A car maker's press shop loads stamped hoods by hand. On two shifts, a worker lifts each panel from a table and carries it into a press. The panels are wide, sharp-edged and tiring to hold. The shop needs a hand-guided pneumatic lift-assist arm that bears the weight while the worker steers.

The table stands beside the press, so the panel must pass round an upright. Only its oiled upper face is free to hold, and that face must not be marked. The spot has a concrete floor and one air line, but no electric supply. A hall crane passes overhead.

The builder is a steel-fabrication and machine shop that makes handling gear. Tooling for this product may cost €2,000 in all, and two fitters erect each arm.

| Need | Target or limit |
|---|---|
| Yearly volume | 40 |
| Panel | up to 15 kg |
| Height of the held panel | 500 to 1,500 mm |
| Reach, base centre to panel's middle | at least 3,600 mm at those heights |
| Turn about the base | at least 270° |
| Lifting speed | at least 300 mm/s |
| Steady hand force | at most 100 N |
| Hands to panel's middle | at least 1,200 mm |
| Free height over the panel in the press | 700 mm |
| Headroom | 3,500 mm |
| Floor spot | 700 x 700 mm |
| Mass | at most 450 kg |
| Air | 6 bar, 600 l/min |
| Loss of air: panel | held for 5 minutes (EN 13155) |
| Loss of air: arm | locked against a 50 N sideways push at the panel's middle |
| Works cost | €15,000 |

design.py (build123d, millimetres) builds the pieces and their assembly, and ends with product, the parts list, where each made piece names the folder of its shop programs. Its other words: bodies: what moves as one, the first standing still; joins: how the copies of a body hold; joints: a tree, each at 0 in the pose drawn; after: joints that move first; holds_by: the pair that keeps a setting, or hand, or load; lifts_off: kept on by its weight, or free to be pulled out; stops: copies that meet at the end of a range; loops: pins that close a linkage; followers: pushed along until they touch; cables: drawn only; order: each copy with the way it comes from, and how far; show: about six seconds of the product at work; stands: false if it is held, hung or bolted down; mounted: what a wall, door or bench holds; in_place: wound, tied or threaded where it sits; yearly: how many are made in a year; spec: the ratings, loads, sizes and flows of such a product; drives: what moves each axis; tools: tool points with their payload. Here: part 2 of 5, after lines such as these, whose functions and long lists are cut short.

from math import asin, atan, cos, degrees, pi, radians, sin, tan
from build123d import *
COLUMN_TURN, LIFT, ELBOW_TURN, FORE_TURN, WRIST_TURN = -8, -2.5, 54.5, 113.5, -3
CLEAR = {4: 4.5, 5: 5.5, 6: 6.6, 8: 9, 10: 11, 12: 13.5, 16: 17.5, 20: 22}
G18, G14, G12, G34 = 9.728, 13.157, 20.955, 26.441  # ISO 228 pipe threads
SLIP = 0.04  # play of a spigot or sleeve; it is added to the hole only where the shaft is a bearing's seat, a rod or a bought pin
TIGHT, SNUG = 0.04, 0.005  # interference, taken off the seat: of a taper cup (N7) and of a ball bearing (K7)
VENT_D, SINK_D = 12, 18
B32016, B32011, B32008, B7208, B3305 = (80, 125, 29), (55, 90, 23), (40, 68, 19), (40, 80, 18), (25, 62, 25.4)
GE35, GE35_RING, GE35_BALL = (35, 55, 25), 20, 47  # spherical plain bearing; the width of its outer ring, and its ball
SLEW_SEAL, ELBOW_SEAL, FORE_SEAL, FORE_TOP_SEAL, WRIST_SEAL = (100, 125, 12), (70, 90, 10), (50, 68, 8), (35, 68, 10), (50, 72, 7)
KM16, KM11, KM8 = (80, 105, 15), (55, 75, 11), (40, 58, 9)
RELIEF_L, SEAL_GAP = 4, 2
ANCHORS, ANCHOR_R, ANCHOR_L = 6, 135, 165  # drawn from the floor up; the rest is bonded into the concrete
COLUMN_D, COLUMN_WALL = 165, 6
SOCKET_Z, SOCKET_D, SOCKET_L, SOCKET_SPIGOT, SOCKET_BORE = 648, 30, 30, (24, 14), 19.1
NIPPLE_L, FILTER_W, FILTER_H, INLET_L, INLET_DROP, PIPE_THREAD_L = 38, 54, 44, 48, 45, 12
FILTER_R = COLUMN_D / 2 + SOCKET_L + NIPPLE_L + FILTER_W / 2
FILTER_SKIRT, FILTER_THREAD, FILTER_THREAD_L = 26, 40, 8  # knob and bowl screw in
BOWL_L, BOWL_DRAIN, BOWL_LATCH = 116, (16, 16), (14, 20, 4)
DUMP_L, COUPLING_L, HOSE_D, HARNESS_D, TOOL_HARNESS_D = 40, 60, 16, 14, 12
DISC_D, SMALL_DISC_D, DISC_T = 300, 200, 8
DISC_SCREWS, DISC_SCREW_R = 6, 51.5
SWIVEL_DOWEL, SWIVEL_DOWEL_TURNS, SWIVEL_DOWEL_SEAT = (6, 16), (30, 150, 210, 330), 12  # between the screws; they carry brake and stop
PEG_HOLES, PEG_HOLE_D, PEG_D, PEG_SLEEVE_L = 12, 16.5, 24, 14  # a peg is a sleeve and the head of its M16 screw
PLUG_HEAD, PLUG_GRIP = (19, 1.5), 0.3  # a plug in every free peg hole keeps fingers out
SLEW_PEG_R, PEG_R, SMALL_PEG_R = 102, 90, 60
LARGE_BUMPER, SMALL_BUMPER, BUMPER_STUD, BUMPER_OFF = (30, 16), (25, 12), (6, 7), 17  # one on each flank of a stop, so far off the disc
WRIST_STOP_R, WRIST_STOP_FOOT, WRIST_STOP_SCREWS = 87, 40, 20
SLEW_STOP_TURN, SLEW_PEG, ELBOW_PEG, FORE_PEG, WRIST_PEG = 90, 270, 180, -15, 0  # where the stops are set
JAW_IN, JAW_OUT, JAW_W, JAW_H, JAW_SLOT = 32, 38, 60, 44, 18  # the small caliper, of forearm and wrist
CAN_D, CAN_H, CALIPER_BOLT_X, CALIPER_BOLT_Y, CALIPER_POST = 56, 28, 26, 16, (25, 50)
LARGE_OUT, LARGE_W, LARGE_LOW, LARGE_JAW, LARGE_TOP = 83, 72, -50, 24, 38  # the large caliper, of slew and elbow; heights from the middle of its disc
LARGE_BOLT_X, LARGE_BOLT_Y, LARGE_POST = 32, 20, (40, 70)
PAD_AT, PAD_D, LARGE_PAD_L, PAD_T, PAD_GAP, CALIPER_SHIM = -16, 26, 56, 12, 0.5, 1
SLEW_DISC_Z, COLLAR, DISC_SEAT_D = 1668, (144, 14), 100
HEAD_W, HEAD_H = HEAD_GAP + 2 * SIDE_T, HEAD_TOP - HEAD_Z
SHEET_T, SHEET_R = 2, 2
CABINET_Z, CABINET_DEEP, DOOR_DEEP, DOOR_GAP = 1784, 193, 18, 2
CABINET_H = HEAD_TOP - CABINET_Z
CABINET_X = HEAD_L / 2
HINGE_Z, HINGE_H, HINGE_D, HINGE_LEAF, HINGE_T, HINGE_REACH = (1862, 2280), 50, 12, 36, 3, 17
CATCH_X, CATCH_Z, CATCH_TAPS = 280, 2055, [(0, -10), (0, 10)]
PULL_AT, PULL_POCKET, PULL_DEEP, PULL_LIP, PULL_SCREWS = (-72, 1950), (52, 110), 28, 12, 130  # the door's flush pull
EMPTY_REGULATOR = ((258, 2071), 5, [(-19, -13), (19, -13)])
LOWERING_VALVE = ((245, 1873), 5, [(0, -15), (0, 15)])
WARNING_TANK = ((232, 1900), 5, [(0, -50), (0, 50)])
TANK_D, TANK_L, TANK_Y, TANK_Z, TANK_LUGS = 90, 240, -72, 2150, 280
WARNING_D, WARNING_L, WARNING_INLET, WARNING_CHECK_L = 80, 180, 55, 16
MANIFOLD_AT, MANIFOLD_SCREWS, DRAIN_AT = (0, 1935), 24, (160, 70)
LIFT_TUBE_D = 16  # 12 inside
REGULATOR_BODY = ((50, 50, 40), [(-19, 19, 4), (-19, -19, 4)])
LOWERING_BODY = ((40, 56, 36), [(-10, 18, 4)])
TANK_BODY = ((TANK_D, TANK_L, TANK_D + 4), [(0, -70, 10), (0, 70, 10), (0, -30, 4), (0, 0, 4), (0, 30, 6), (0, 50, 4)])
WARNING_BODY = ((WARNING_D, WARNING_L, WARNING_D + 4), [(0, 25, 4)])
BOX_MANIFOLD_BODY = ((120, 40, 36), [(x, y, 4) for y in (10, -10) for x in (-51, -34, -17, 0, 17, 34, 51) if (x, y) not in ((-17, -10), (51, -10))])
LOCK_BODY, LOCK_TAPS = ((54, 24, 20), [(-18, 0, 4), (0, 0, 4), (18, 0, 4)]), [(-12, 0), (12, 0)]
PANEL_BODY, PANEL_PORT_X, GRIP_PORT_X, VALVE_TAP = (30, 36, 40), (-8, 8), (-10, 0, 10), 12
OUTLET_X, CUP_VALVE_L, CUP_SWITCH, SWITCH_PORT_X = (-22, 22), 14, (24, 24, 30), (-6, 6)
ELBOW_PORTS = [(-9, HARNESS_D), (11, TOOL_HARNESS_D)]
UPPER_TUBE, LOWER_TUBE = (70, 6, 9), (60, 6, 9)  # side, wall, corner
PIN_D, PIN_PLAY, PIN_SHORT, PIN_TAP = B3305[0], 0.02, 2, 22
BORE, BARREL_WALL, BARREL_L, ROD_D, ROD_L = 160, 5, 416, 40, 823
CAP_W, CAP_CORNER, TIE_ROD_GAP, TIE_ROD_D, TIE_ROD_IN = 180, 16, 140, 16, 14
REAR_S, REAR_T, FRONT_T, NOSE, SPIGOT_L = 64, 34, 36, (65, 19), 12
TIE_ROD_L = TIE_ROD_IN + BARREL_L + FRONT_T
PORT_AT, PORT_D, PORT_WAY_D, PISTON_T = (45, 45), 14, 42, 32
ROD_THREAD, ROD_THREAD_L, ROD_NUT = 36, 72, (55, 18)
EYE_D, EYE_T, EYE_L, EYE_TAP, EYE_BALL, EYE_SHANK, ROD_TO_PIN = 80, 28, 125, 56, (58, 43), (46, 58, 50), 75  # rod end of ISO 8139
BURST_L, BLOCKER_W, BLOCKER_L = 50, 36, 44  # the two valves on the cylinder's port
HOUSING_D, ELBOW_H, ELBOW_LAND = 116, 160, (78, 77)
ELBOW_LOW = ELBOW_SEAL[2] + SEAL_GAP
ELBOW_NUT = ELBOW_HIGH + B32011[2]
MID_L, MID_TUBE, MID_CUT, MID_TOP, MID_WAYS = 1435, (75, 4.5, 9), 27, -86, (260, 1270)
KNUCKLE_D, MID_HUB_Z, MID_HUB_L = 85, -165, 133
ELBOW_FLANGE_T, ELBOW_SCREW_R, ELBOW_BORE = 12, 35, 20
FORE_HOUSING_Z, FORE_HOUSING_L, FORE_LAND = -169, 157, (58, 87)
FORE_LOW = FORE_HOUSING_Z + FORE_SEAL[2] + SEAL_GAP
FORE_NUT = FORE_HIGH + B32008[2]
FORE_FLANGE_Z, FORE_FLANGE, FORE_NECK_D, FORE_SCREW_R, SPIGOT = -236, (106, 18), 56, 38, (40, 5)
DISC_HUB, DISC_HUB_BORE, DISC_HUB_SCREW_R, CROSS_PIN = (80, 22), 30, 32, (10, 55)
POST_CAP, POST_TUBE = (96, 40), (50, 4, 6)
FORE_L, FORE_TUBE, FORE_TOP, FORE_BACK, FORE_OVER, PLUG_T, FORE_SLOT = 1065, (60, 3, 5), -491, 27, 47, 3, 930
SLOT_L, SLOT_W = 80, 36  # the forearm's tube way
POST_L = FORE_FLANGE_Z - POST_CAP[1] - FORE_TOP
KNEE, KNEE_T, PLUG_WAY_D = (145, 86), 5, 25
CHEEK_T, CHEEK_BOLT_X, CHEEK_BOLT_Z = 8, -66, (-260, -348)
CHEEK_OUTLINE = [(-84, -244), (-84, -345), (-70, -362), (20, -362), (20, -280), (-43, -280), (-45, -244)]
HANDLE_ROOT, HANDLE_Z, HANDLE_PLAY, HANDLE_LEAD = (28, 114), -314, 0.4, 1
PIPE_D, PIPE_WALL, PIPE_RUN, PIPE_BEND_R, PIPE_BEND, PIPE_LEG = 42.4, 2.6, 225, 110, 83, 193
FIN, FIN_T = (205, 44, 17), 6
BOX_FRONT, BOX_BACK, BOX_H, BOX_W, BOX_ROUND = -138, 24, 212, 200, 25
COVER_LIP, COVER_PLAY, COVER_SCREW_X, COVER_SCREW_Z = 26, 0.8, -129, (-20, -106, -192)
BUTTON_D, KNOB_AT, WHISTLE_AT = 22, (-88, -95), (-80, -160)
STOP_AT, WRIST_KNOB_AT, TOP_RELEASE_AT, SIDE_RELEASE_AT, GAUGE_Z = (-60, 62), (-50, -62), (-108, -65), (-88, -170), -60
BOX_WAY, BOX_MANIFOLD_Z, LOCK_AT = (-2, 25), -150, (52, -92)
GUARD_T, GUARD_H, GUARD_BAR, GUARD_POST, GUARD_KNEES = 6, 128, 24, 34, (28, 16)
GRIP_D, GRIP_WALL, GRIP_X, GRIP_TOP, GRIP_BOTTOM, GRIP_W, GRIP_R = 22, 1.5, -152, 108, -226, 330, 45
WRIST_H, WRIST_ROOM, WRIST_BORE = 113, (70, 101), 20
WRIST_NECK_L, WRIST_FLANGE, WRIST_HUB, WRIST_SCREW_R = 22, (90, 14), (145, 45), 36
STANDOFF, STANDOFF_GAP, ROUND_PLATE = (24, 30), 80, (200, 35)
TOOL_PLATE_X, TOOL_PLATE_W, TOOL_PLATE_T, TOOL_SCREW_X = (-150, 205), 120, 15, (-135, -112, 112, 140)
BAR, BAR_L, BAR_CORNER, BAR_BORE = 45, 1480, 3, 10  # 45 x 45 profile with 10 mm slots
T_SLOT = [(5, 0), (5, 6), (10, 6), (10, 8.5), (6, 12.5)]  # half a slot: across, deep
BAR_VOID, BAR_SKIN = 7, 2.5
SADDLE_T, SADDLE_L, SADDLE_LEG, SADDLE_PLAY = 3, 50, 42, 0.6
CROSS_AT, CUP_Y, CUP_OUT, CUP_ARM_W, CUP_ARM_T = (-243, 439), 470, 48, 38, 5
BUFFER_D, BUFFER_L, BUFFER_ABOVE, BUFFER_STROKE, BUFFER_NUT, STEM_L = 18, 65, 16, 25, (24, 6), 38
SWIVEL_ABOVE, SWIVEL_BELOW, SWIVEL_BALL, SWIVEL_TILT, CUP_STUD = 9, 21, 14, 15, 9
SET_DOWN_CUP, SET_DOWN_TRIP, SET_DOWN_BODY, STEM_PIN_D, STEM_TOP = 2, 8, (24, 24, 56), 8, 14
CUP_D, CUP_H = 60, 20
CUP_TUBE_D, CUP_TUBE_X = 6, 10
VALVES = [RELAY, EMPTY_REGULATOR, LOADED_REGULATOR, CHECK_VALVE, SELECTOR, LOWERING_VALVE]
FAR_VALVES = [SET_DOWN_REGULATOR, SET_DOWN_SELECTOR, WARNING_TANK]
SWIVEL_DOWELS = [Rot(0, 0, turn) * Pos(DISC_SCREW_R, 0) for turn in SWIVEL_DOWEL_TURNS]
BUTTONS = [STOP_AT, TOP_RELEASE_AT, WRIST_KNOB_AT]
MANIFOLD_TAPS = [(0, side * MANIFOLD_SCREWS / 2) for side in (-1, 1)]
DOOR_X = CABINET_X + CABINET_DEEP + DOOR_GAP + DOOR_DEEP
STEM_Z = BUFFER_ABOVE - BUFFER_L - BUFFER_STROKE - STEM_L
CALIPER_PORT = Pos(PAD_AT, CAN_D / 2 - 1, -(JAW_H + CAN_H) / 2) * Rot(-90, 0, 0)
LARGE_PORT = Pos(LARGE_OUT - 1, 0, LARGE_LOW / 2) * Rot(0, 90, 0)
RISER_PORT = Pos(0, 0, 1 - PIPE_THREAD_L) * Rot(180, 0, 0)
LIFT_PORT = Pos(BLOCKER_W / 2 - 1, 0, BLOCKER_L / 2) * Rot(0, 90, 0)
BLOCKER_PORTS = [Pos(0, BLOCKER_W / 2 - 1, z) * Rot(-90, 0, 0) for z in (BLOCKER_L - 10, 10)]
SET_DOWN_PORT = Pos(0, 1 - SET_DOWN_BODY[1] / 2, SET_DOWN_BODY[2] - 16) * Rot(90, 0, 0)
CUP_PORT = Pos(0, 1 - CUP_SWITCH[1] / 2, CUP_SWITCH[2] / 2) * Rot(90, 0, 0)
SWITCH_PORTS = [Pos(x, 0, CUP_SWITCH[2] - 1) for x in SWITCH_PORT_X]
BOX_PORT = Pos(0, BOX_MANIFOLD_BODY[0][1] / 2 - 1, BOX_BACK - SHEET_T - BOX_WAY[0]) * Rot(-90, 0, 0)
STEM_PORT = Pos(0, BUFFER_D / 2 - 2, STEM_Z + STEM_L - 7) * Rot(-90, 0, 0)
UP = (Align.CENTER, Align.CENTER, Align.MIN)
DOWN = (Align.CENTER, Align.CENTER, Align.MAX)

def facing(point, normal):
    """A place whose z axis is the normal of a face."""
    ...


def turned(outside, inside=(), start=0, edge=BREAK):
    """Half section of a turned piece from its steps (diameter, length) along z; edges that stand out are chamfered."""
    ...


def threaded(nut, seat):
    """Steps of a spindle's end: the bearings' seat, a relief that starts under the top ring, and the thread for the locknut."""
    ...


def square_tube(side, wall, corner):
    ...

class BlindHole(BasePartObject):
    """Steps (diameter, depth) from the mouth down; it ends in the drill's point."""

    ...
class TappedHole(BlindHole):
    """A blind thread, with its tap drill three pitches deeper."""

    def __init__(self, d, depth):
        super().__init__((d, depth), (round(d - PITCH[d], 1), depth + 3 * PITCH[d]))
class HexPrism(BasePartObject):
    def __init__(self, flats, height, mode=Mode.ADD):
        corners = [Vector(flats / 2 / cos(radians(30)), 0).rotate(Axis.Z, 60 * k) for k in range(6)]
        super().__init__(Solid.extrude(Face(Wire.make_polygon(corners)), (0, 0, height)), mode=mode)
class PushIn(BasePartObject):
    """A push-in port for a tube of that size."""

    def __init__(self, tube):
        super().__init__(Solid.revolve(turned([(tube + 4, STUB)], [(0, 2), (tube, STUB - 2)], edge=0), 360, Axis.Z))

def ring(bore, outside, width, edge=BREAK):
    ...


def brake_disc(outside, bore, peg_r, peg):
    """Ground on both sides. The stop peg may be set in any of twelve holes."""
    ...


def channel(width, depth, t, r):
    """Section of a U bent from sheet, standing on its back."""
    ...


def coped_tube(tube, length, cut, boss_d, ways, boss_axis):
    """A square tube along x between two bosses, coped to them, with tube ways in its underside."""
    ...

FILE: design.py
def make_elbow_spindle():
    """Hollow for the brake tubes"""
    steps = [(KNUCKLE_D, ELBOW_FLANGE_T), *threaded(KM11, ELBOW_NUT - MID_HUB_Z)]
    with BuildPart() as part:
        revolve(turned(steps, [(ELBOW_BORE, sum(length for _, length in steps))], start=-ELBOW_FLANGE_T), Axis.Z)
        with PolarLocations(ELBOW_SCREW_R, 4, start_angle=45):
            Hole(CLEAR[8] / 2, ELBOW_FLANGE_T)
    return part.part


def make_mid_hub():
    whole = ELBOW_LOW - MID_HUB_Z
    with BuildPart() as part:
        revolve(turned([(KNUCKLE_D, MID_HUB_L), (ELBOW_SEAL[0], whole - MID_HUB_L)], [(B32011[0] + SLIP, whole)]), Axis.Z)
        with Locations(Rot(180, 0, 0)), PolarLocations(ELBOW_SCREW_R, 4, start_angle=45):
            TappedHole(8, 16)
    return part.part


def make_mid_arm():
    return coped_tube(MID_TUBE, MID_L, MID_CUT, KNUCKLE_D, MID_WAYS, (0, 0, 1))


def make_forearm_housing():
    low_seat = FORE_LOW + B32008[2] - FORE_HOUSING_Z
    with BuildPart() as part:
        revolve(turned([(KNUCKLE_D, FORE_HOUSING_L)], [(B32008[1] - TIGHT, low_seat), FORE_LAND, (B32008[1] - TIGHT, FORE_HOUSING_L - low_seat - FORE_LAND[1])]), Axis.Z)
    return part.part


# ---------------------------------------------------------------- forearm and handle
def make_forearm_spindle():
    neck = FORE_HOUSING_Z - SEAL_GAP - FORE_FLANGE_Z - FORE_FLANGE[1]
    steps = [(SPIGOT[0] - SLIP, SPIGOT[1]), FORE_FLANGE, (FORE_NECK_D, neck), (FORE_SEAL[0], FORE_SEAL[2] + 2 * SEAL_GAP), *threaded(KM8, FORE_NUT - FORE_LOW),
             (FORE_TOP_SEAL[0], -DISC_T - FORE_NUT - KM8[2] - 1), (DISC_HUB_BORE - SLIP, DISC_T + DISC_HUB[1])]
    with BuildPart() as part:
        revolve(turned(steps, start=-SPIGOT[1]), Axis.Z)
        with PolarLocations(FORE_SCREW_R, 6):
            Hole(CLEAR[8] / 2, FORE_FLANGE[1])
        with Locations(facing((0, 0, DISC_HUB[1] / 2 - FORE_FLANGE_Z), (1, 0, 0))):
            Hole((CROSS_PIN[0] + PIN_PLAY) / 2)
    return part.part


def make_forearm_disc():
    with BuildPart() as part:
        add(brake_disc(SMALL_DISC_D, DISC_HUB_BORE, SMALL_PEG_R, FORE_PEG))
        with PolarLocations(DISC_HUB_SCREW_R, 4):
            Hole(8 / 2)
    return part.part


def make_disc_hub():
    """Pinned to the spindle, it carries the torque of brake and stop. Two of its screws shut the pin in."""
    with BuildPart() as part:
        revolve(turned([DISC_HUB], [(DISC_HUB_BORE, DISC_HUB[1])], edge=1), Axis.Z)
        with PolarLocations(DISC_HUB_SCREW_R, 4):
            Hole(CLEAR[8] / 2)
        with Locations(facing((0, 0, DISC_HUB[1] / 2), (1, 0, 0))):
            Hole((CROSS_PIN[0] + PIN_PLAY) / 2)
    return part.part


def make_post_cap():
    with BuildPart() as part:
        revolve(turned([POST_CAP], [(VENT_D + 8, POST_CAP[1] - SPIGOT[1] - 1), (SPIGOT[0], SPIGOT[1] + 1)]), Axis.Z)
        with Locations((0, 0, POST_CAP[1])), PolarLocations(FORE_SCREW_R, 6):
            TappedHole(8, 15)
    return part.part


def make_forearm_post():
    with BuildPart() as part:
        extrude(square_tube(*POST_TUBE), POST_L)
    return part.part


def make_forearm_tube():
    with BuildPart() as part:
        extrude(Plane.YZ.offset(-FORE_BACK) * square_tube(*FORE_TUBE), FORE_BACK + FORE_L + FORE_OVER)
        with BuildSketch():
            with Locations((FORE_SLOT, 0)):
                SlotOverall(SLOT_L, SLOT_W)
        extrude(amount=-FORE_TUBE[0], mode=Mode.SUBTRACT)
    return part.part


def make_tip_plug():
    with BuildPart() as part:
        with BuildSketch():
            RectangleRounded(FORE_TUBE[0], FORE_TUBE[0], FORE_TUBE[2])
        extrude(amount=PLUG_T)
    return part.part


def make_rear_plug():
    """The tool's tubes enter the forearm here."""
    with BuildPart() as part:
        add(make_tip_plug())
        Hole(PLUG_WAY_D / 2)
    return part.part


def make_knee_plate():
    with BuildPart() as part:
        with BuildSketch():
            Polygon((0, 0), (KNEE[0], 0), (KNEE[0], KNEE_T), (POST_TUBE[0] + 3, KNEE[1]), (0, KNEE[1]), align=None)
        extrude(amount=KNEE_T)
    return part.part


def make_handle_cheek():
    with BuildPart() as part:
        with BuildSketch() as plan:
            Polygon(*CHEEK_OUTLINE, align=None)
            fillet(plan.vertices(), 8)
        extrude(amount=CHEEK_T)
        with Locations([(CHEEK_BOLT_X, z) for z in CHEEK_BOLT_Z]):
            Hole(CLEAR[10] / 2)
    return part.part


def make_handle_root():
    """Slides between the painted cheeks, chamfers first; the harness elbow screws into its back (M20 x 1.5)"""
    middle, width = sum(CHEEK_BOLT_Z) / 2, POST_TUBE[0] - HANDLE_PLAY
    with BuildPart() as part:
        Box(HANDLE_ROOT[0], width, HANDLE_ROOT[1])
        chamfer(part.edges().filter_by(Axis.Z).group_by(Axis.X)[-1], HANDLE_LEAD)
        with Locations(facing((0, 0, HANDLE_Z - middle), (1, 0, 0))):
            Hole(20 / 2)
        with Locations([facing((0, side * width / 2, z - middle), (0, side, 0)) for z in CHEEK_BOLT_Z for side in (1, -1)]):
            TappedHole(10, 15)
    return part.part


def make_handle_pipe():
    """Runs along +x and bends down."""
    with BuildPart() as part:
        with BuildLine(Plane.XZ) as path:
            run = Line((0, 0), (PIPE_RUN, 0))
            bend = JernArc(run @ 1, run % 1, PIPE_BEND_R, -PIPE_BEND)
            PolarLine(bend @ 1, PIPE_LEG, -PIPE_BEND)
        with BuildSketch(Plane.YZ):
            Circle(PIPE_D / 2)
            Circle(PIPE_D / 2 - PIPE_WALL, mode=Mode.SUBTRACT)
        sweep(path=path.line)
    return part.part


def make_handle_fin():
    with BuildPart() as part:
        with BuildSketch():
            Polygon((0, 0), (FIN[0], 0), (FIN[0], FIN[2]), (0, FIN[1]), align=None)
        extrude(amount=FIN_T)
    return part.part


def box_outline(inset):
    """The control box from the side, open to the front."""
    with BuildSketch() as outline:
        with Locations((BOX_FRONT, -inset)):
            Rectangle(BOX_BACK - BOX_FRONT - inset, BOX_H - 2 * inset, align=(Align.MIN, Align.MAX))
        fillet(outline.vertices().group_by(Axis.Y)[-1].sort_by(Axis.X)[-1], SHEET_R + SHEET_T - inset)
        fillet(outline.vertices().group_by(Axis.Y)[0].sort_by(Axis.X)[-1], BOX_ROUND - inset)
    return outline.sketch


def make_box_shell():
    with BuildPart() as part:
        extrude(Plane.XZ * (box_outline(0) - box_outline(SHEET_T)), BOX_W / 2 - SHEET_T, both=True)
        with Locations(BUTTONS):
            Hole(BUTTON_D / 2 + 0.25, SHEET_T)
        with Locations((BOX_WAY[0], 0)):
            Hole(BOX_WAY[1] / 2, SHEET_T)
        with Locations([facing((BOX_BACK, 0, BOX_MANIFOLD_Z + dz), (1, 0, 0)) for _, dz in MANIFOLD_TAPS]):
            Hole(CLEAR[5] / 2, SHEET_T)
        with Locations([facing((BOX_BACK, LOCK_AT[0] + dy, LOCK_AT[1]), (1, 0, 0)) for dy, _ in LOCK_TAPS]):
            Hole(CLEAR[5] / 2, SHEET_T)
    return part.part


def box_side(at, d):
    """Each side has a selector, and one more hole of its own."""
    with BuildPart() as part:
        extrude(box_outline(0), SHEET_T)
        with Locations(KNOB_AT):
            Hole(BUTTON_D / 2 + 0.25)
        with Locations(at):
            Hole(d / 2)
        with Locations([(COVER_SCREW_X, z) for z in COVER_SCREW_Z]):
            Hole(5.4 / 2)  # for M4 clinch nuts
    return part.part


def make_box_side():
    return box_side(WHISTLE_AT, CLEAR[5])


def make_button_side():
    return box_side(SIDE_RELEASE_AT, BUTTON_D + 0.5)


def make_box_cover():
    """x across the box, y up, z from the front toward the box."""
    width, lead = BOX_W + 2 * SHEET_T + COVER_PLAY, SHEET_T + SHEET_R
    with BuildPart() as part:
        extrude(Plane.XZ * channel(width, COVER_LIP + SHEET_R, SHEET_T, SHEET_R), BOX_H)
        with Locations([facing((0, z, COVER_SCREW_X - BOX_FRONT + lead), (1, 0, 0)) for z in COVER_SCREW_Z]):
            Hole(CLEAR[4] / 2)
        with Locations((0, GAUGE_Z)):
            Hole(CLEAR[10] / 2)
    return part.part


def make_handle_guard():
    """Ties the pipe to the box and carries the top of the grip."""
    with BuildPart() as part:
        with BuildSketch() as plan:
            inner, under = BOX_BACK - SHEET_T - SHEET_R - GUARD_POST, GUARD_H - GUARD_BAR
            top, foot = GUARD_KNEES
            Polygon((inner - foot, 0), (inner + GUARD_POST, 0), (inner + GUARD_POST, GUARD_H), (GRIP_X, GUARD_H), (GRIP_X, under), (inner - top, under), (inner, under - top), (inner, foot), align=None)
            fillet(plan.vertices().sort_by_distance((BOX_BACK, GUARD_H))[0], 14)
            with Locations((GRIP_X, GRIP_TOP)):
                Circle(GUARD_H - GRIP_TOP)
            with Locations((GRIP_X, GRIP_TOP)):
                Circle(VENT_D / 2, mode=Mode.SUBTRACT)
        extrude(amount=GUARD_T)
    return part.part


def make_grip():
    """A loop whose two ends meet the guards."""
    end, half = PIPE_D / 2 + GUARD_T, GRIP_W / 2
    with BuildPart() as part:
        with BuildLine() as path:
            FilletPolyline((end, GRIP_TOP), (half, GRIP_TOP), (half, GRIP_BOTTOM), (-half, GRIP_BOTTOM), (-half, GRIP_TOP), (-end, GRIP_TOP), radius=GRIP_R)
        with BuildSketch(Plane.YZ.offset(end)):
            with Locations((GRIP_TOP, 0)):
                Circle(GRIP_D / 2)
                Circle(GRIP_D / 2 - GRIP_WALL, mode=Mode.SUBTRACT)
        sweep(path=path.line)
    return part.part


def make_grip_lug():
    """Ties the foot of the grip to the underside of the box"""
    with BuildPart() as part:
        with BuildSketch():
            Polygon((GRIP_X + 4, GRIP_BOTTOM - 14), (BOX_FRONT + 4, GRIP_BOTTOM - 14), (BOX_FRONT + 40, -BOX_H - 6), (BOX_FRONT + 40, -BOX_H), (BOX_FRONT, -BOX_H), (GRIP_X + 4, -BOX_H - 1), align=None)
            with Locations((GRIP_X, GRIP_BOTTOM)):
                Circle(GRIP_D / 2, mode=Mode.SUBTRACT)
        extrude(amount=KNEE_T)
    return part.part


# ---------------------------------------------------------------- wrist and suction frame
def make_wrist_housing():
    seat = 2 * B7208[2]
    with BuildPart() as part:
        revolve(turned([(HOUSING_D, WRIST_H)], [(B7208[1], seat), (WRIST_ROOM[0], WRIST_ROOM[1] - seat), (40, WRIST_H - WRIST_ROOM[1])]), Axis.Z)
        with Locations(Rot(180, 0, 0)), PolarLocations(DISC_SCREW_R, DISC_SCREWS):
            TappedHole(6, 14)
        with Locations(Rot(180, 0, 0)), Locations(SWIVEL_DOWELS):
            BlindHole((SWIVEL_DOWEL[0], SWIVEL_DOWEL_SEAT))
    return part.part


def make_wrist_spindle():
    steps = [(SPIGOT[0] - SLIP, SPIGOT[1]), WRIST_FLANGE, (WRIST_SEAL[0], WRIST_NECK_L), *threaded(KM8, 2 * B7208[2])]
    with BuildPart() as part:
        revolve(turned(steps, [(WRIST_BORE, sum(length for _, length in steps))], start=-WRIST_NECK_L - WRIST_FLANGE[1] - SPIGOT[1]), Axis.Z)
        with PolarLocations(WRIST_SCREW_R, 4):
            Hole(8 / 2)
    return part.part


def make_wrist_hub():
    with BuildPart() as part:
        revolve(turned([WRIST_HUB], [(SPIGOT[0], WRIST_HUB[1])], edge=1), Axis.Z)
        with PolarLocations(WRIST_SCREW_R, 4):
            Hole(CLEAR[8] / 2)
        with Locations(Rot(180, 0, 0)), GridLocations(STANDOFF_GAP, STANDOFF_GAP, 2, 2):
            TappedHole(10, 23)
    return part.part


def make_standoff():
    return ring(CLEAR[10], *STANDOFF)


def make_round_plate():
    with BuildPart() as part:
        revolve(turned([ROUND_PLATE], [(SPIGOT[0], ROUND_PLATE[1])], edge=1), Axis.Z)
        with GridLocations(STANDOFF_GAP, STANDOFF_GAP, 2, 2):
            Hole(CLEAR[10] / 2)
        with Locations(Pos(-WRIST_STOP_R, 0) * Rot(180, 0, 0)), GridLocations(0, WRIST_STOP_SCREWS, 1, 2):
            CounterSinkHole(CLEAR[8] / 2, SINK_D / 2, counter_sink_angle=90)
    return part.part


def make_tool_plate():
    with BuildPart() as part:
        with BuildSketch():
            with Locations((TOOL_PLATE_X[0], 0)):
                RectangleRounded(TOOL_PLATE_X[1] - TOOL_PLATE_X[0], TOOL_PLATE_W, 15, align=(Align.MIN, Align.CENTER))
        extrude(amount=TOOL_PLATE_T)
        with GridLocations(STANDOFF_GAP, STANDOFF_GAP, 2, 2):
            Hole(CLEAR[10] / 2)
        with Locations([(x, 0) for x in TOOL_SCREW_X]):
            Hole(CLEAR[8] / 2)
        with Locations(Pos(DISC_D / 2 + CALIPER_BOLT_X, 0) * Rot(180, 0, 0)), GridLocations(0, 2 * CALIPER_BOLT_Y, 1, 2):
            CounterSinkHole(CLEAR[8] / 2, SINK_D / 2, counter_sink_angle=90)
    return part.part


def bar_section():
    slot = [(BAR / 2 - deep, across) for across, deep in T_SLOT]
    with BuildSketch() as section:
        RectangleRounded(BAR, BAR, BAR_CORNER)
        with PolarLocations(0, 4):
            Polygon(*slot, *[(x, -y) for x, y in slot[::-1]], align=None, mode=Mode.SUBTRACT)
        with GridLocations(*[BAR - 2 * BAR_SKIN - BAR_VOID] * 2, 2, 2):
            RectangleRounded(BAR_VOID, BAR_VOID, 1, mode=Mode.SUBTRACT)
        Circle(BAR_BORE / 2, mode=Mode.SUBTRACT)
    return section.sketch


def make_frame_bar():
    with BuildPart() as part:
        extrude(bar_section(), BAR_L / 2, both=True)
    return part.part


def make_saddle():
    """A U over a bar, which runs along y; a screw in each leg."""
    with BuildPart() as part:
        extrude(Plane.XZ * channel(BAR + SADDLE_PLAY + 2 * SADDLE_T, SADDLE_LEG + SADDLE_T, SADDLE_T, BAR_CORNER), SADDLE_L / 2, both=True)
        with Locations(facing((0, 0, SADDLE_T + BAR / 2), (1, 0, 0))):
            Hole(CLEAR[8] / 2)
    return part.part


def make_cup_arm():
    with BuildPart() as part:
        with BuildSketch():
            with Locations((-CUP_ARM_W / 2 + 4, 0)):
                RectangleRounded(CUP_OUT + CUP_ARM_W - 4, CUP_ARM_W, 6, align=(Align.MIN, Align.CENTER))
            with Locations((CUP_OUT, 0)):
                Circle(BUFFER_D / 2 + 0.25, mode=Mode.SUBTRACT)
        extrude(amount=CUP_ARM_T)
    return part.part


# ---------------------------------------------------------------- bought: fasteners
def cap_screw(d, length):
    """ISO 4762"""
    head, key = {4: (7, 3), 6: (10, 5), 8: (13, 6), 10: (16, 8), 12: (18, 10), 16: (24, 14)}[d]
    with BuildPart() as part:
        revolve(turned([(d, length), (head, d)], start=-length, edge=0.5), Axis.Z)
        with Locations((0, 0, 0.45 * d)):
            HexPrism(key, d, mode=Mode.SUBTRACT)
    return part.part


def button_screw(d, length):
    """ISO 7380"""
    head, key = {4: (7.6, 2.5), 5: (9.5, 3), 6: (10.5, 4), 8: (14, 5), 10: (17.5, 6)}[d]
    with BuildPart() as part:
        with BuildSketch(Plane.XZ):
            with BuildLine():
                side = Polyline((0.38 * d, 0.55 * d), (0, 0.55 * d), (0, -length), (d / 2 - 0.5, -length), (d / 2, 0.5 - length), (d / 2, 0), (head / 2, 0), (head / 2, 0.08 * d))
                RadiusArc(side @ 1, side @ 0, -0.6 * head)
            make_face()
        revolve(axis=Axis.Z)
        with Locations((0, 0, 0.2 * d)):
            HexPrism(key, d, mode=Mode.SUBTRACT)
    return part.part


def sunk_screw(d, length):
    """ISO 10642"""
    with BuildPart() as part:
        Cylinder(d / 2, length, align=DOWN)
        Cone(d / 2, 1.12 * d, 0.62 * d, align=DOWN)
        with Locations((0, 0, -0.4 * d)):
            HexPrism({8: 5, 12: 8}[d], d, mode=Mode.SUBTRACT)
    return part.part


def hex_screw(d, length):
    """ISO 4017"""
    flats, height = {8: (13, 5.3), 10: (16, 6.4), 12: (18, 7.5)}[d]
    with BuildPart() as part:
        HexPrism(flats, height)
        revolve(turned([(d, length + 1)], start=-length, edge=0.5), Axis.Z)
    return part.part


def hex_nut(d, flats, height):
    with BuildPart() as part:
        HexPrism(flats, height)
        revolve(turned([(1.16 * flats, height)], [(d, height)], edge=0.05 * flats), Axis.Z, mode=Mode.INTERSECT)
    return part.part


def make_anchor():
    with BuildPart() as part:
        revolve(turned([(20, ANCHOR_L)], start=-ANCHOR_L), Axis.Z)
    return part.part


def dowel(d, length):
    with BuildPart() as part:
        revolve(turned([(d, length)], edge=d / 10), Axis.Z)
    return part.part


def set_screw(length):
    """ISO 4026, M16"""
    with BuildPart() as part:
        revolve(turned([(16, length)], start=-length), Axis.Z)
        with Locations((0, 0, -8)):
            HexPrism(8, 8, mode=Mode.SUBTRACT)
    return part.part


def make_clinch_nut():
    with BuildPart() as part:
        revolve(turned([(5.4, 0.9), (7.9, 2)], [(4, 2.9)], start=-0.9, edge=0), Axis.Z)
    return part.part


def make_t_nut():
    """For a 10 mm slot; z = 0 is the bar's face, x runs along the slot."""
    half = [(4.8, -0.5), (4.8, -T_SLOT[1][1]), (9.5, -T_SLOT[1][1]), (9.5, -8.4), (6.6, -11.3)]
    with BuildPart() as part:
        with BuildSketch(Plane.YZ):
            Polygon(*[(-x, y) for x, y in half], *half[::-1], align=None)
        extrude(amount=8, both=True)
        Hole(8 / 2)
    return part.part


# ---------------------------------------------------------------- bought: bearings and seals
def race(bearing, inner, *shares):
    """One ring of a bearing. The rolling elements are part of the inner one; the shares say where the rings part, from face to face"""
    bore, outside, width = bearing
    r, gap, edge = (bore if inner else outside) / 2, -0.05 if inner else 0.05, 1 if inner else -1
    parting = [(bore / 2 + share * (outside - bore) / 2 + gap, width * k / (len(shares) - 1)) for k, share in enumerate(shares)]
    with BuildPart() as part:
        revolve(Plane.XZ * Face(Wire.make_polygon([(r, 1), (r + edge, 0), *parting, (r + edge, width), (r, width - 1)])), Axis.Z)
    return part.part


def taper_cone(bearing):
    return race(bearing, True, 0.75, 0.45)


def taper_cup(bearing):
    return race(bearing, False, 0.75, 0.45)


def lip_seal(bore, outside, width):
    with BuildPart() as part:
        revolve(turned([(outside, width)], [(bore, width / 2), (outside - 4, width / 2)], edge=0.4), Axis.Z)
    return part.part


def locknut(bore, outside, width):
    with BuildPart() as part:
        revolve(turned([(outside, width)], [(bore, width)], edge=1), Axis.Z)
        with PolarLocations(outside / 2, 4):
            Box(6, 7, width, align=UP, mode=Mode.SUBTRACT)
    return part.part


def ball_ring(ball, width):
    """The inner ring of a spherical plain bearing, for a 35 mm pin."""
    with BuildPart() as part:
        Sphere(ball / 2)
        Box(ball, ball, width, mode=Mode.INTERSECT)
        Hole(GE35[0] / 2)
    return part.part


def make_trunnion_ring():
    with BuildPart() as part:
        revolve(turned([(GE35[1], GE35_RING)], start=-GE35_RING / 2), Axis.Z)
        Sphere(GE35_BALL / 2 + 0.03, mode=Mode.SUBTRACT)
    return part.part


def stop_bumper(d, height):
    """Polyurethane on a steel foot with a stud."""
    with BuildPart() as part:
        revolve(turned([BUMPER_STUD, (d, height)], start=-BUMPER_STUD[1]), Axis.Z)
    return part.part


def make_hole_plug():
    """Ribbed; it fills a peg hole flush with the stop's side of the disc."""
    with BuildPart() as part:
        revolve(turned([(PEG_HOLE_D + PLUG_GRIP, DISC_T), PLUG_HEAD], start=-DISC_T), Axis.Z)
    return part.part


def grommet(hole, wall):
    with BuildPart() as part:
        revolve(turned([(hole + 4, 2.5), (hole, wall), (hole + 4, 2.5)], [(hole - 6, wall + 5)], start=-2.5), Axis.Z)
    return part.part


def slot_grommet(wall):
    with BuildPart() as part:
        for z, height, lip in ((-2.5, 2.5, 4), (0, wall, 0), (wall, 2.5, 4)):
            with BuildSketch(Plane.XY.offset(z)):
                SlotOverall(SLOT_L + lip, SLOT_W + lip)
                SlotOverall(SLOT_L - 6, SLOT_W - 6, mode=Mode.SUBTRACT)
            extrude(amount=height)
    return part.part


# ---------------------------------------------------------------- bought: lift cylinder
def cylinder_cap(thickness):
    """The block lies under z = 0; the spigot enters the barrel. The G3/4 port is in the end face."""
    with BuildPart() as part:
        with BuildSketch():
            RectangleRounded(CAP_W, CAP_W, CAP_CORNER)
        extrude(amount=-thickness)
        Cylinder(BORE / 2, SPIGOT_L, align=UP)
        with Locations(facing((*PORT_AT, -thickness), (0, 0, -1))):
            TappedHole(G34, 16)
        with Locations(PORT_AT):
            Hole(PORT_D / 2, thickness)
        with GridLocations(TIE_ROD_GAP, TIE_ROD_GAP, 2, 2):
            Hole(TIE_ROD_D / 2)
    return part.part


def make_rear_cap():
    """Steel sleeve nuts in its corners take the tie rods from one side and the mounting screws from the other"""
    return cylinder_cap(REAR_T)


def make_front_cap():
    with BuildPart() as part:
        add(cylinder_cap(FRONT_T))
        with Locations((0, 0, -FRONT_T)):
            Cylinder(NOSE[0] / 2, NOSE[1], align=DOWN)
        Hole(ROD_D / 2 + 0.04)
    return part.part


def make_barrel():
    return ring(BORE, BORE + 2 * BARREL_WALL, BARREL_L, edge=0)

def make_tie_rod():
    """With its nut; z = 0 is the outer face of the front cap."""
    with BuildPart() as part:
        revolve(turned([(TIE_ROD_D, TIE_ROD_L), (30, 3), (TIE_ROD_D, 19)], start=-TIE_ROD_L), Axis.Z)
        with Locations((0, 0, 3)):
            HexPrism(24, 15)
    return part.part


def make_piston_rod():
    """With its piston; it ends in the M36 x 2 thread of ISO 15552."""
    with BuildPart() as part:
        revolve(turned([(BORE - 0.1, PISTON_T), (ROD_D, ROD_L - PISTON_T - ROD_THREAD_L), (ROD_THREAD, ROD_THREAD_L)], edge=1), Axis.Z)
    return part.part


def make_rod_eye():
    """The ball lies at the origin, the shank along -x."""
    neck, collar, flats = EYE_SHANK
    with BuildPart() as part:
        Cylinder(EYE_D / 2, EYE_T)
        with Locations(facing((-EYE_L, 0, 0), (1, 0, 0))):
            Cylinder(collar / 2, 25, align=UP)
            Cylinder(neck / 2, EYE_TAP + 8, align=UP)
            with Locations((0, 0, EYE_TAP + 8)):
                Cone(neck / 2, EYE_T / 2 - 1, EYE_L - EYE_TAP - EYE_D / 2, align=UP)
            Cylinder(ROD_THREAD / 2, EYE_TAP, align=UP, mode=Mode.SUBTRACT)
        Box(3 * EYE_L, EYE_D + 1, flats, mode=Mode.INTERSECT)
        Sphere(EYE_BALL[0] / 2 + 0.03, mode=Mode.SUBTRACT)
    return part.part


# ---------------------------------------------------------------- bought: air parts
def make_caliper():
    """The origin lies on the disc's rim, x outward; the air can is under it. Levers inside close both pads"""
    with BuildPart() as part:
        with BuildSketch():
            with Locations((-JAW_IN, 0)):
                RectangleRounded(JAW_IN + JAW_OUT, JAW_W, 6, align=(Align.MIN, Align.CENTER))
        extrude(amount=JAW_H / 2, both=True)
        with Locations((4, 0)):
            Box(2 * JAW_IN, JAW_W, JAW_SLOT, align=(Align.MAX, Align.CENTER, Align.CENTER), mode=Mode.SUBTRACT)
        with Locations((PAD_AT, 0, -JAW_H / 2)):
            Cylinder(CAN_D / 2, CAN_H, align=DOWN)
        with Locations((PAD_AT, 0)):
            Cylinder(PAD_D / 2 + 0.05, DISC_T + 2 * (PAD_GAP + PAD_T), mode=Mode.SUBTRACT)
        with Locations(CALIPER_PORT):
            PushIn(6)
        with Locations((CALIPER_BOLT_X, 0)), GridLocations(0, 2 * CALIPER_BOLT_Y, 1, 2):
            Hole(CLEAR[8] / 2)
    return part.part


def make_brake_pad():
    with BuildPart() as part:
        with Locations((PAD_AT, 0, -DISC_T / 2 - PAD_GAP)):
            Cylinder(PAD_D / 2, PAD_T, align=DOWN)
    return part.part


def make_large_caliper():
    """As the small one, but its air cylinder lies outboard, in the block."""
    side = [(-JAW_IN, LARGE_LOW), (LARGE_OUT, LARGE_LOW), (LARGE_OUT, LARGE_TOP), (8, LARGE_TOP), (-6, LARGE_JAW), (-JAW_IN, LARGE_JAW)]
    with BuildPart() as part:
        with BuildSketch(Plane.XZ):
            Polygon(*side, align=None)
            with Locations((4, 0)):
                Rectangle(2 * JAW_IN, JAW_SLOT, align=(Align.MAX, Align.CENTER), mode=Mode.SUBTRACT)
        extrude(amount=LARGE_W / 2, both=True)
        with BuildSketch():
            with Locations((PAD_AT, 0)):
                SlotOverall(LARGE_PAD_L + 0.1, PAD_D + 0.1, rotation=90)
        extrude(amount=DISC_T / 2 + PAD_GAP + PAD_T, both=True, mode=Mode.SUBTRACT)
        with Locations(LARGE_PORT):
            PushIn(6)
        with Locations((LARGE_BOLT_X, 0)), GridLocations(0, 2 * LARGE_BOLT_Y, 1, 2):
            Hole(CLEAR[12] / 2)
    return part.part


def make_large_pad():
    with BuildPart() as part:
        with BuildSketch(Plane.XY.offset(-DISC_T / 2 - PAD_GAP)):
            with Locations((PAD_AT, 0)):
                SlotOverall(LARGE_PAD_L, PAD_D, rotation=90)
        extrude(amount=-PAD_T)
    return part.part


def valve(body, size, screws):
    """A valve block on z = 0, with tapped holes under it and its ports on top."""
    box, ports = body
    with BuildPart() as part:
        with BuildSketch():
            RectangleRounded(*box[:2], 3)
        extrude(amount=box[2])
        for x, y, tube in ports:
            with Locations((x, y, box[2] - 1)):
                PushIn(tube)
        with Locations(screws):
            Cylinder(size / 2, VALVE_TAP, align=UP, mode=Mode.SUBTRACT)
    return part.part


def make_box_manifold():
    """The harness plugs into its top."""
    with BuildPart() as part:
        add(valve(BOX_MANIFOLD_BODY, 5, MANIFOLD_TAPS))
        with Locations(BOX_PORT):
            PushIn(HARNESS_D)
    return part.part


def make_regulator():
    side, _, height = REGULATOR_BODY[0]
    with BuildPart() as part:
        add(valve(REGULATOR_BODY, *EMPTY_REGULATOR[1:]))
        revolve(turned([(32, 30), (10, 5), (26, 18)], start=height - 1, edge=1), Axis.Z)
        with Locations(facing((side / 2, 0, height / 2), (1, 0, 0))):
            Cylinder(18, 14, align=UP)  # its gauge faces the door
    return part.part


def make_lowering_valve():
    """Its gauge shows what is shut in the cylinder; its button lets that out, and the arm sinks at 30 mm/s."""
    side, _, height = LOWERING_BODY[0]
    with BuildPart() as part:
        add(valve(LOWERING_BODY, *LOWERING_VALVE[1:]))
        revolve(turned([(12, 6), (22, 9)], start=height - 1, edge=1), Axis.Z)
        with Locations(facing((side / 2, 0, height / 2), (1, 0, 0))):
            Cylinder(17, 14, align=UP)
    return part.part


def tank(body):
    """Lies along y, with its ports on top."""
    (d, length, height), ports = body
    with BuildPart() as part:
        with Locations(Pos(0, 0, height - d / 2) * Rot(90, 0, 0)):
            Cylinder(d / 2, length)
        fillet(part.edges().filter_by(GeomType.CIRCLE), 25)
        for x, y, tube in ports:
            with Locations((x, y, height - 1)):
                PushIn(tube)
    return part.part


def make_reservoir():
    with BuildPart() as part:
        add(tank(TANK_BODY))
        Box(30, TANK_LUGS + 24, 5, align=UP)
        with GridLocations(0, TANK_LUGS, 1, 2):
            Hole(CLEAR[8] / 2)
    return part.part


def make_warning_reservoir():
    """Stands on two tapped feet; its check valve screws into the inlet."""
    with BuildPart() as part:
        add(tank(WARNING_BODY))
        with Locations(WARNING_TANK[2]):
            Cylinder(10, VALVE_TAP, align=UP)
            Cylinder(WARNING_TANK[1] / 2, VALVE_TAP, align=UP, mode=Mode.SUBTRACT)
        with Locations((0, WARNING_INLET, WARNING_BODY[0][2])):
            Cylinder(8, 8, align=DOWN)
            Hole(G18 / 2, 8)
    return part.part


def make_filter_body():
    """Filter regulator, G1/2 in and out along x, with a gauge."""
    with BuildPart() as part:
        with BuildSketch():
            RectangleRounded(FILTER_W, FILTER_W, 10)
        extrude(amount=FILTER_H / 2, both=True)
        with Locations((0, 0, -FILTER_H / 2)):
            Cylinder(FILTER_W / 2 - 1, FILTER_SKIRT, align=DOWN)
        with Locations((0, 0, FILTER_H / 2), facing((0, 0, -FILTER_H / 2 - FILTER_SKIRT), (0, 0, -1))):
            Hole(FILTER_THREAD / 2, FILTER_THREAD_L + 1)
        with Locations(facing((0, -FILTER_W / 2, 0), (0, -1, 0))):
            Cylinder(20, 16, align=UP)
        with Locations(facing((0, FILTER_W / 2, 0), (0, 1, 0))):
            HexPrism(14, 5)  # plugs the second gauge port
        with Locations([facing((side * FILTER_W / 2, 0, 0), (side, 0, 0)) for side in (1, -1)]):
            Hole(G12 / 2, 15)
            Hole(6, FILTER_W / 2)
    return part.part


def make_filter_knob():
    with BuildPart() as part:
        revolve(turned([(FILTER_THREAD, FILTER_THREAD_L), (50, 22), (42, 34), (36, 34)], start=FILTER_H / 2 - FILTER_THREAD_L, edge=1.5), Axis.Z)
    return part.part


def make_filter_bowl():
    top = -FILTER_H / 2 - FILTER_SKIRT
    with BuildPart() as part:
        steps = [(34, 12), (46, BOWL_L - 12), (FILTER_THREAD, FILTER_THREAD_L)]
        revolve(turned(steps, [(G18, 6), (28, 10), (40, BOWL_L - 20), (34, FILTER_THREAD_L + 4)], start=top - BOWL_L, edge=1), Axis.Z)
        with BuildSketch(*[Plane(facing((0, 0, top - 52), Vector(1, 0, 0).rotate(Axis.Z, 45 + 90 * k))).offset(21.5) for k in range(4)]):
            SlotOverall(84, 11)  # the windows of its guard
        extrude(amount=2, mode=Mode.SUBTRACT)
        with Locations(Pos(0, 21.5, top - BOWL_LATCH[1] / 2 - 2) * Rot(-90, 0, 0)):
            Box(*BOWL_LATCH, align=UP)
    return part.part


def make_filter_drain():
    with BuildPart() as part:
        revolve(turned([BOWL_DRAIN, (G18, 6)], start=-BOWL_DRAIN[1], edge=1), Axis.Z)
    return part.part


def make_nipple():
    """The riser is pushed into its inner end before it is screwed in."""
    whole = NIPPLE_L + 2 * PIPE_THREAD_L
    with BuildPart() as part:
        revolve(turned([(G12, whole)], start=-PIPE_THREAD_L), Axis.Z)
        with Locations((0, 0, NIPPLE_L / 2 - 6)):
            HexPrism(24, 12)
        with Locations(RISER_PORT):
            PushIn(10)
        Hole(4)
    return part.part


def make_inlet_elbow():
    """G1/2 male along -z, female along -y."""
    with BuildPart() as part:
        revolve(turned([(G12, PIPE_THREAD_L + 14), (25, INLET_L - 14)], start=-PIPE_THREAD_L), Axis.Z)
        with Locations((0, 0, INLET_L)):
            Sphere(14)
        with Locations(facing((0, 0, INLET_L), (0, -1, 0))):
            Cylinder(13, INLET_DROP, align=UP)
            Cylinder(6, INLET_DROP, align=UP, mode=Mode.SUBTRACT)
        with Locations(facing((0, -INLET_DROP, INLET_L), (0, -1, 0))):
            Hole(G12 / 2, 15)
        with Locations((0, 0, INLET_L)):
            Cylinder(5.5, 2 * INLET_L, align=DOWN, mode=Mode.SUBTRACT)
    return part.part


def make_dump_valve():
    """Slide valve: it shuts the supply off and vents the machine, and a padlock through its lug keeps it so."""
    with BuildPart() as part:
        revolve(turned([(G12, PIPE_THREAD_L + 3), (30, DUMP_L - 12), (26, 9)], [(11, PIPE_THREAD_L + DUMP_L - 15), (G12, 15)], start=-PIPE_THREAD_L, edge=1), Axis.Z)
        with BuildSketch(Plane.YZ):
            with Locations((21, DUMP_L / 2)):
                RectangleRounded(16, 14, 3)
                Circle(3.5, mode=Mode.SUBTRACT)
        extrude(amount=1.5, both=True)
    return part.part


def make_coupling():
    with BuildPart() as part:
        revolve(turned([(G12, PIPE_THREAD_L + 1), (24, 8), (28, COUPLING_L - 34), (18, 5), (23, 20)], [(10, COUPLING_L + PIPE_THREAD_L - 20), (HOSE_D, 20)], start=-PIPE_THREAD_L, edge=1), Axis.Z)
    return part.part


def make_burst_valve():
    """G3/4 male into the cylinder, female for the blocking valve."""
    with BuildPart() as part:
        HexPrism(32, BURST_L)
        Cylinder(G34 / 2, PIPE_THREAD_L, align=DOWN)
        Hole(PORT_D / 2)
        with Locations((0, 0, BURST_L)):
            Hole(G34 / 2, 16)
    return part.part


def make_blocking_valve():
    """Its block swivels on a G3/4 stud. One small port is the pilot; the other bleeds the shut side through a 1 mm orifice."""
    with BuildPart() as part:
        with BuildSketch():
            RectangleRounded(BLOCKER_W, BLOCKER_W, 5)
        extrude(amount=BLOCKER_L)
        Cylinder(G34 / 2, PIPE_THREAD_L, align=DOWN)
        with Locations(LIFT_PORT):
            PushIn(LIFT_TUBE_D)
            Hole(PORT_D / 2, BLOCKER_W / 2)
        with Locations(BLOCKER_PORTS):
            PushIn(4)
        with Locations((0, 0, BLOCKER_L / 2 + PORT_D / 2 + 1)):
            Cylinder(PORT_D / 2 + 1, BLOCKER_L, align=DOWN, mode=Mode.SUBTRACT)
    return part.part


def fitting(length, tube):
    """G1/8 male, with a push-in port."""
    with BuildPart() as part:
        Cylinder(G18 / 2, UPPER_TUBE[1], align=DOWN)
        HexPrism(13, length)
        with Locations((0, 0, length - 1)):
            PushIn(tube)
        Hole(tube / 3)
    return part.part


def make_vacuum_gauge():
    """Its G1/8 stud passes the cover; z = 0 is the cover's outer face."""
    with BuildPart() as part:
        revolve(turned([(G18, 10), (43, 16)], [(0, 24), (38, 2)], start=-10), Axis.Z)
    return part.part


def make_gauge_fitting():
    with BuildPart() as part:
        HexPrism(17, 12)
        with Locations((0, 0, 11)):
            PushIn(4)
        Cylinder(G18 / 2, 10, align=UP, mode=Mode.SUBTRACT)
    return part.part


def make_breather():
    with BuildPart() as part:
        Cylinder(G34 / 2, PIPE_THREAD_L, align=DOWN)
        HexPrism(30, 6)
    return part.part


def make_harness_elbow():
    """M20 x 1.5 along -z; the arm's harness and the tool's leave along -y."""
    with BuildPart() as part:
        Box(42, 26, 22, align=UP)
        Cylinder(20 / 2, PIPE_THREAD_L, align=DOWN)
        Hole(HARNESS_D / 2, 14)
        for x, tube in ELBOW_PORTS:
            with Locations(facing((x, -12, 11), (0, -1, 0))):
                PushIn(tube)
    return part.part


def panel_valve(ports):
    """For a 22 mm panel hole; z = 0 is the panel's outer face."""
    with BuildPart() as part:
        with Locations((0, 0, -SHEET_T)):
            Box(*PANEL_BODY, align=DOWN)
            Cylinder(BUTTON_D / 2, SHEET_T + 7, align=UP)
        with Locations(ports):
            PushIn(4)
    return part.part


def button(*steps):
    with BuildPart() as part:
        revolve(turned([(30, 11), *steps], [(BUTTON_D, 8), (0, 3 + sum(length for _, length in steps))], edge=1), Axis.Z)
    return part.part


def make_release_button():
    """It lies 7 mm down in its guard collar."""
    with BuildPart() as part:
        revolve(turned([(30, 4), (36, 18)], [(BUTTON_D, 8), (0, 7), (30, 7)], edge=1), Axis.Z)
    return part.part


def make_selector_knob():
    with BuildPart() as part:
        add(button((24, 4)))
        with BuildSketch(Plane.XY.offset(15)):
            SlotOverall(34, 9, rotation=70)
        extrude(amount=16)
    return part.part


def hinge_half(leaf, low):
    """The axis is z; the leaf lies on y = -HINGE_D / 2."""
    knuckle, side = HINGE_H / 2, 1 if leaf > 0 else -1
    with BuildPart() as part:
        with Locations(((leaf + side * (HINGE_D / 2 + 0.5)) / 2, (HINGE_T - HINGE_D) / 2, 0)):
            Box(abs(leaf) - HINGE_D / 2 - 0.5, HINGE_T, HINGE_H, align=UP)
        with Locations((0, 0, 0 if low else knuckle)):
            Cylinder(HINGE_D / 2 - 0.2, knuckle, align=UP)
            with Locations((side * HINGE_D / 2 * 0.7, (HINGE_T - HINGE_D) / 2, 0)):
                Box(HINGE_D / 2, HINGE_T, knuckle, align=UP)
        Cylinder(2.5 if low else 2.55, HINGE_H - 4 if low else HINGE_H - 3, align=UP, mode=Mode.ADD if low else Mode.SUBTRACT)
    return part.part


def make_door_catch():
    """A magnet on the cabinet's wall; x points to the door."""
    reach = DOOR_X - SHEET_T - CATCH_X
    with BuildPart() as part:
        Box(24, 36, 20, align=UP)
        with Locations((0, 0, 6)):
            Box(reach, 36, 14, align=(Align.MIN, Align.CENTER, Align.MIN))
        with Locations(CATCH_TAPS):
            Cylinder(5 / 2, VALVE_TAP, align=UP, mode=Mode.SUBTRACT)
    return part.part


def make_door_pull():
    """A pocket, sunk in the door, with a lip for the fingers to hook behind; z = 0 is the door's outer face."""
    width, length = PULL_POCKET
    with BuildPart() as part:
        with BuildSketch():
            RectangleRounded(width, length, 6)
        extrude(amount=-PULL_DEEP)
        offset(amount=-SHEET_T, openings=part.faces().sort_by(Axis.Z)[-1])
        with BuildSketch():
            RectangleRounded(width + 16, PULL_SCREWS + 16, 8)
            with Locations((PULL_LIP / 2, 0)):
                RectangleRounded(width - 2 * SHEET_T - PULL_LIP, length - 2 * SHEET_T, 4, mode=Mode.SUBTRACT)
            with GridLocations(0, PULL_SCREWS, 1, 2):
                Circle(CLEAR[5] / 2, mode=Mode.SUBTRACT)
        extrude(amount=SHEET_T)
    return part.part


def side_port(body, k):
    (_, width, height), ports = body
    return facing((ports[k][0], 1 - width / 2, height / 2), (0, -1, 0))


def vacuum_block(body):
    """One screw holds it to a bar's side; its ports point along -y."""
    with BuildPart() as part:
        Box(*body[0], align=UP)
        Hole(CLEAR[8] / 2)
        with Locations([(x, 0, body[0][2]) for x in OUTLET_X]):
            Hole(G14 / 2, CUP_STUD + 2)
        for k, (_, tube) in enumerate(body[1]):
            with Locations(side_port(body, k)):
                PushIn(tube)
    return part.part


def make_buffer_body():
    """Sprung level compensator; z = 0 is the top of the cup arm. Its spring lies inside"""
    with BuildPart() as part:
        revolve(turned([(BUFFER_D, BUFFER_L)], start=BUFFER_ABOVE - BUFFER_L), Axis.Z)
        with Locations((0, 0, -CUP_ARM_T - BUFFER_NUT[1])):
            HexPrism(*BUFFER_NUT)
        revolve(turned([(10.1, 10), (14.2, BUFFER_L - 14), (STEM_PIN_D + 0.1, 4)], start=BUFFER_ABOVE - BUFFER_L, edge=0), Axis.Z, mode=Mode.SUBTRACT)
    return part.part


def make_buffer_stem():
    """Pressed in, its pin rises out of the body's top."""
    steps = [(BUFFER_D, STEM_L), (10, BUFFER_STROKE + 10), (14, 8)]
    steps.append((STEM_PIN_D, STEM_TOP - STEM_Z - sum(length for _, length in steps)))
    with BuildPart() as part:
        revolve(turned(steps, [(G14, CUP_STUD + 2), (5, STEM_L - CUP_STUD - 5), (0, STEM_TOP - STEM_Z - STEM_L + 3)], start=STEM_Z, edge=0.3), Axis.Z)
        with Locations(STEM_PORT):
            PushIn(CUP_TUBE_D)
    return part.part


def make_cup_valve():
    """Shuts when its cup is open to the air, so that the other three hold; z = 0 is the face of the outlet."""
    with BuildPart() as part:
        Cylinder(G14 / 2, CUP_STUD, align=UP)
        with Locations(Rot(180, 0, 0)):
            HexPrism(17, CUP_VALVE_L)
        Hole(2)
        with Locations((0, 0, -CUP_VALVE_L)):
            Cylinder(G14 / 2, CUP_STUD + 2, align=UP, mode=Mode.SUBTRACT)
    return part.part


def make_cup_switch():
    """Swivels on a G1/4 stud. The cup's tube runs through it, and that cup's own vacuum opens the way between its two small ports; shut, it vents the outgoing one."""
    with BuildPart() as part:
        with BuildSketch():
            RectangleRounded(*CUP_SWITCH[:2], 4)
        extrude(amount=CUP_SWITCH[2])
        Cylinder(G14 / 2, CUP_STUD, align=DOWN)
        Hole(2, CUP_SWITCH[2] / 2 + 2)
        with Locations(CUP_PORT):
            PushIn(CUP_TUBE_D)
            Hole(2, CUP_SWITCH[1] / 2)
        with Locations(SWITCH_PORTS):
            PushIn(4)
    return part.part


def make_swivel_socket():
    """The origin is the ball's centre; the ball's neck meets the lip at full tilt."""
    with BuildPart() as part:
        revolve(turned([(20, SWIVEL_ABOVE + 5), (G14, CUP_STUD)], [(4, SWIVEL_ABOVE + 5 + CUP_STUD)], start=-5), Axis.Z)
        Sphere(SWIVEL_BALL / 2 + 0.05, mode=Mode.SUBTRACT)
    return part.part


def make_swivel_ball():
    with BuildPart() as part:
        Sphere(SWIVEL_BALL / 2)
        revolve(turned([(19, SWIVEL_BELOW - 9), (SWIVEL_BALL / 2, 9)], start=-SWIVEL_BELOW), Axis.Z)
        Hole(2)
        with Locations((0, 0, -SWIVEL_BELOW)):
            Cylinder(G14 / 2, CUP_STUD + 1, align=UP, mode=Mode.SUBTRACT)
    return part.part


def make_set_down_valve():
    """Screwed on a buffer's top, where the stem's pin lifts its plunger; z = 0 is the top of the buffer's nut."""
    with BuildPart() as part:
        with BuildSketch():
            RectangleRounded(*SET_DOWN_BODY[:2], 4)
        extrude(amount=SET_DOWN_BODY[2])
        Cylinder(BUFFER_D / 2, BUFFER_ABOVE - BUFFER_NUT[1] + 1, align=UP, mode=Mode.SUBTRACT)
        Cylinder(STEM_PIN_D / 2 + 0.5, STEM_TOP + SET_DOWN_TRIP - BUFFER_NUT[1] + 10, align=UP, mode=Mode.SUBTRACT)
        with Locations((0, 0, STEM_TOP + SET_DOWN_TRIP - BUFFER_NUT[1] + 10)):
            Cylinder(6.05, BUFFER_STROKE - SET_DOWN_TRIP + 6, align=UP, mode=Mode.SUBTRACT)
        with Locations(SET_DOWN_PORT):
            PushIn(8)
    return part.part


def make_set_down_plunger():
    with BuildPart() as part:
        revolve(turned([(STEM_PIN_D, 10), (12, 6)], start=STEM_TOP + SET_DOWN_TRIP - BUFFER_NUT[1], edge=0.3), Axis.Z)
    return part.part


def make_suction_cup():
    """With its G1/4 stud; z = 0 is the swivel's foot."""
    section = [(2.5, CUP_STUD), (G14 / 2, CUP_STUD), (G14 / 2, 0), (12, 0), (12, -7), (19, -11), (CUP_D / 2, 1 - CUP_H), (CUP_D / 2, -CUP_H), (CUP_D / 2 - 2, -CUP_H), (16, -15), (2.5, -13)]
    with BuildPart() as part:
        revolve(Plane.XZ * Face(Wire.make_polygon(section)), Axis.Z)
    return part.part


def make_bar_cap():
    with BuildPart() as part:
        with BuildSketch():
            RectangleRounded(BAR, BAR, BAR_CORNER)
        extrude(amount=3)
        revolve(turned([(BAR_BORE + 0.4, 13)], start=-12), Axis.Z)
    return part.part


def make_cable_tie():
    """Round a bar and the tube on its top."""
    def loop(r):
        top = r + CUP_TUBE_D + 0.5
        return [(-r, -r), (r, -r), (r, r), (CUP_TUBE_X + 4, top), (CUP_TUBE_X - 4, top), (-r, r)]
    with BuildPart() as part:
        with BuildSketch():
            Polygon(*loop(BAR / 2 + 1.2), align=None)
            Polygon(*loop(BAR / 2), align=None, mode=Mode.SUBTRACT)
        extrude(amount=2.4, both=True)
    return part.part


# ---------------------------------------------------------------- places
def upright(y):
    """Stands a plate up in the xz plane; it lies on the -y side of y."""
    return Pos(0, y, 0) * Rot(90, 0, 0)


def sides(gap, thickness):
    """Two upright plates, that gap apart."""
    return [upright(gap / 2 + thickness), upright(-gap / 2)]


def ends(place, length):
    """Both ends of something that long on the z axis of a place, facing outward."""
    return [place * turn * Pos(0, 0, length / 2) for turn in (Rot(0, 0, 0), FLIP)]


def around(place, radius, count, start=0):
    return [place * Rot(0, 0, start + 360 * k / count) * Pos(radius, 0, 0) for k in range(count)]


def grid(place, x_gap, y_gap):
    return [place * Pos(x * x_gap / 2, y * y_gap / 2, 0) for x in (-1, 1) for y in (-1, 1)]


def high(z):
    return Pos(0, 0, z)


FLIP, ACROSS, WORLD = Rot(180, 0, 0), Rot(-90, 0, 0), Location()
COLUMN = Rot(0, 0, COLUMN_TURN)
SOCKET = COLUMN * Pos(COLUMN_D / 2, 0, SOCKET_Z) * Plane.YZ.location
NIPPLE = SOCKET * high(SOCKET_L)
FILTER = COLUMN * Pos(FILTER_R, 0, SOCKET_Z)
INLET = FILTER * Pos(FILTER_W / 2, 0, 0) * Plane.YZ.location
DUMP_VALVE = FILTER * Pos(FILTER_W / 2 + INLET_L, 0, -INLET_DROP) * FLIP
COUPLING = DUMP_VALVE * high(DUMP_L)
SLEW_DISC = COLUMN * high(SLEW_DISC_Z)

CABINET_MIDDLE = CABINET_Z + CABINET_H / 2
FRONT_WALL = Pos(CABINET_X + SHEET_T, 0, 0) * Plane.YZ.location
SIDE_WALL = upright(HEAD_W / 2 - SHEET_T)
VALVE_PLACES = [SIDE_WALL * Pos(*centre) for centre, _, _ in VALVES] + [Pos(x, SHEET_T - HEAD_W / 2, z) * ACROSS for (x, z), _, _ in FAR_VALVES]
RELAY_AT, EMPTY_AT, LOADED_AT, CHECK_AT, SELECTOR_AT, LOWERING_AT, SET_DOWN_AT, SET_DOWN_SELECTOR_AT, WARNING_AT = VALVE_PLACES
WARNING_CHECK = WARNING_AT * Pos(0, WARNING_INLET, WARNING_BODY[0][2])
TANK, MANIFOLD = FRONT_WALL * Pos(TANK_Y, TANK_Z), FRONT_WALL * Pos(*MANIFOLD_AT)
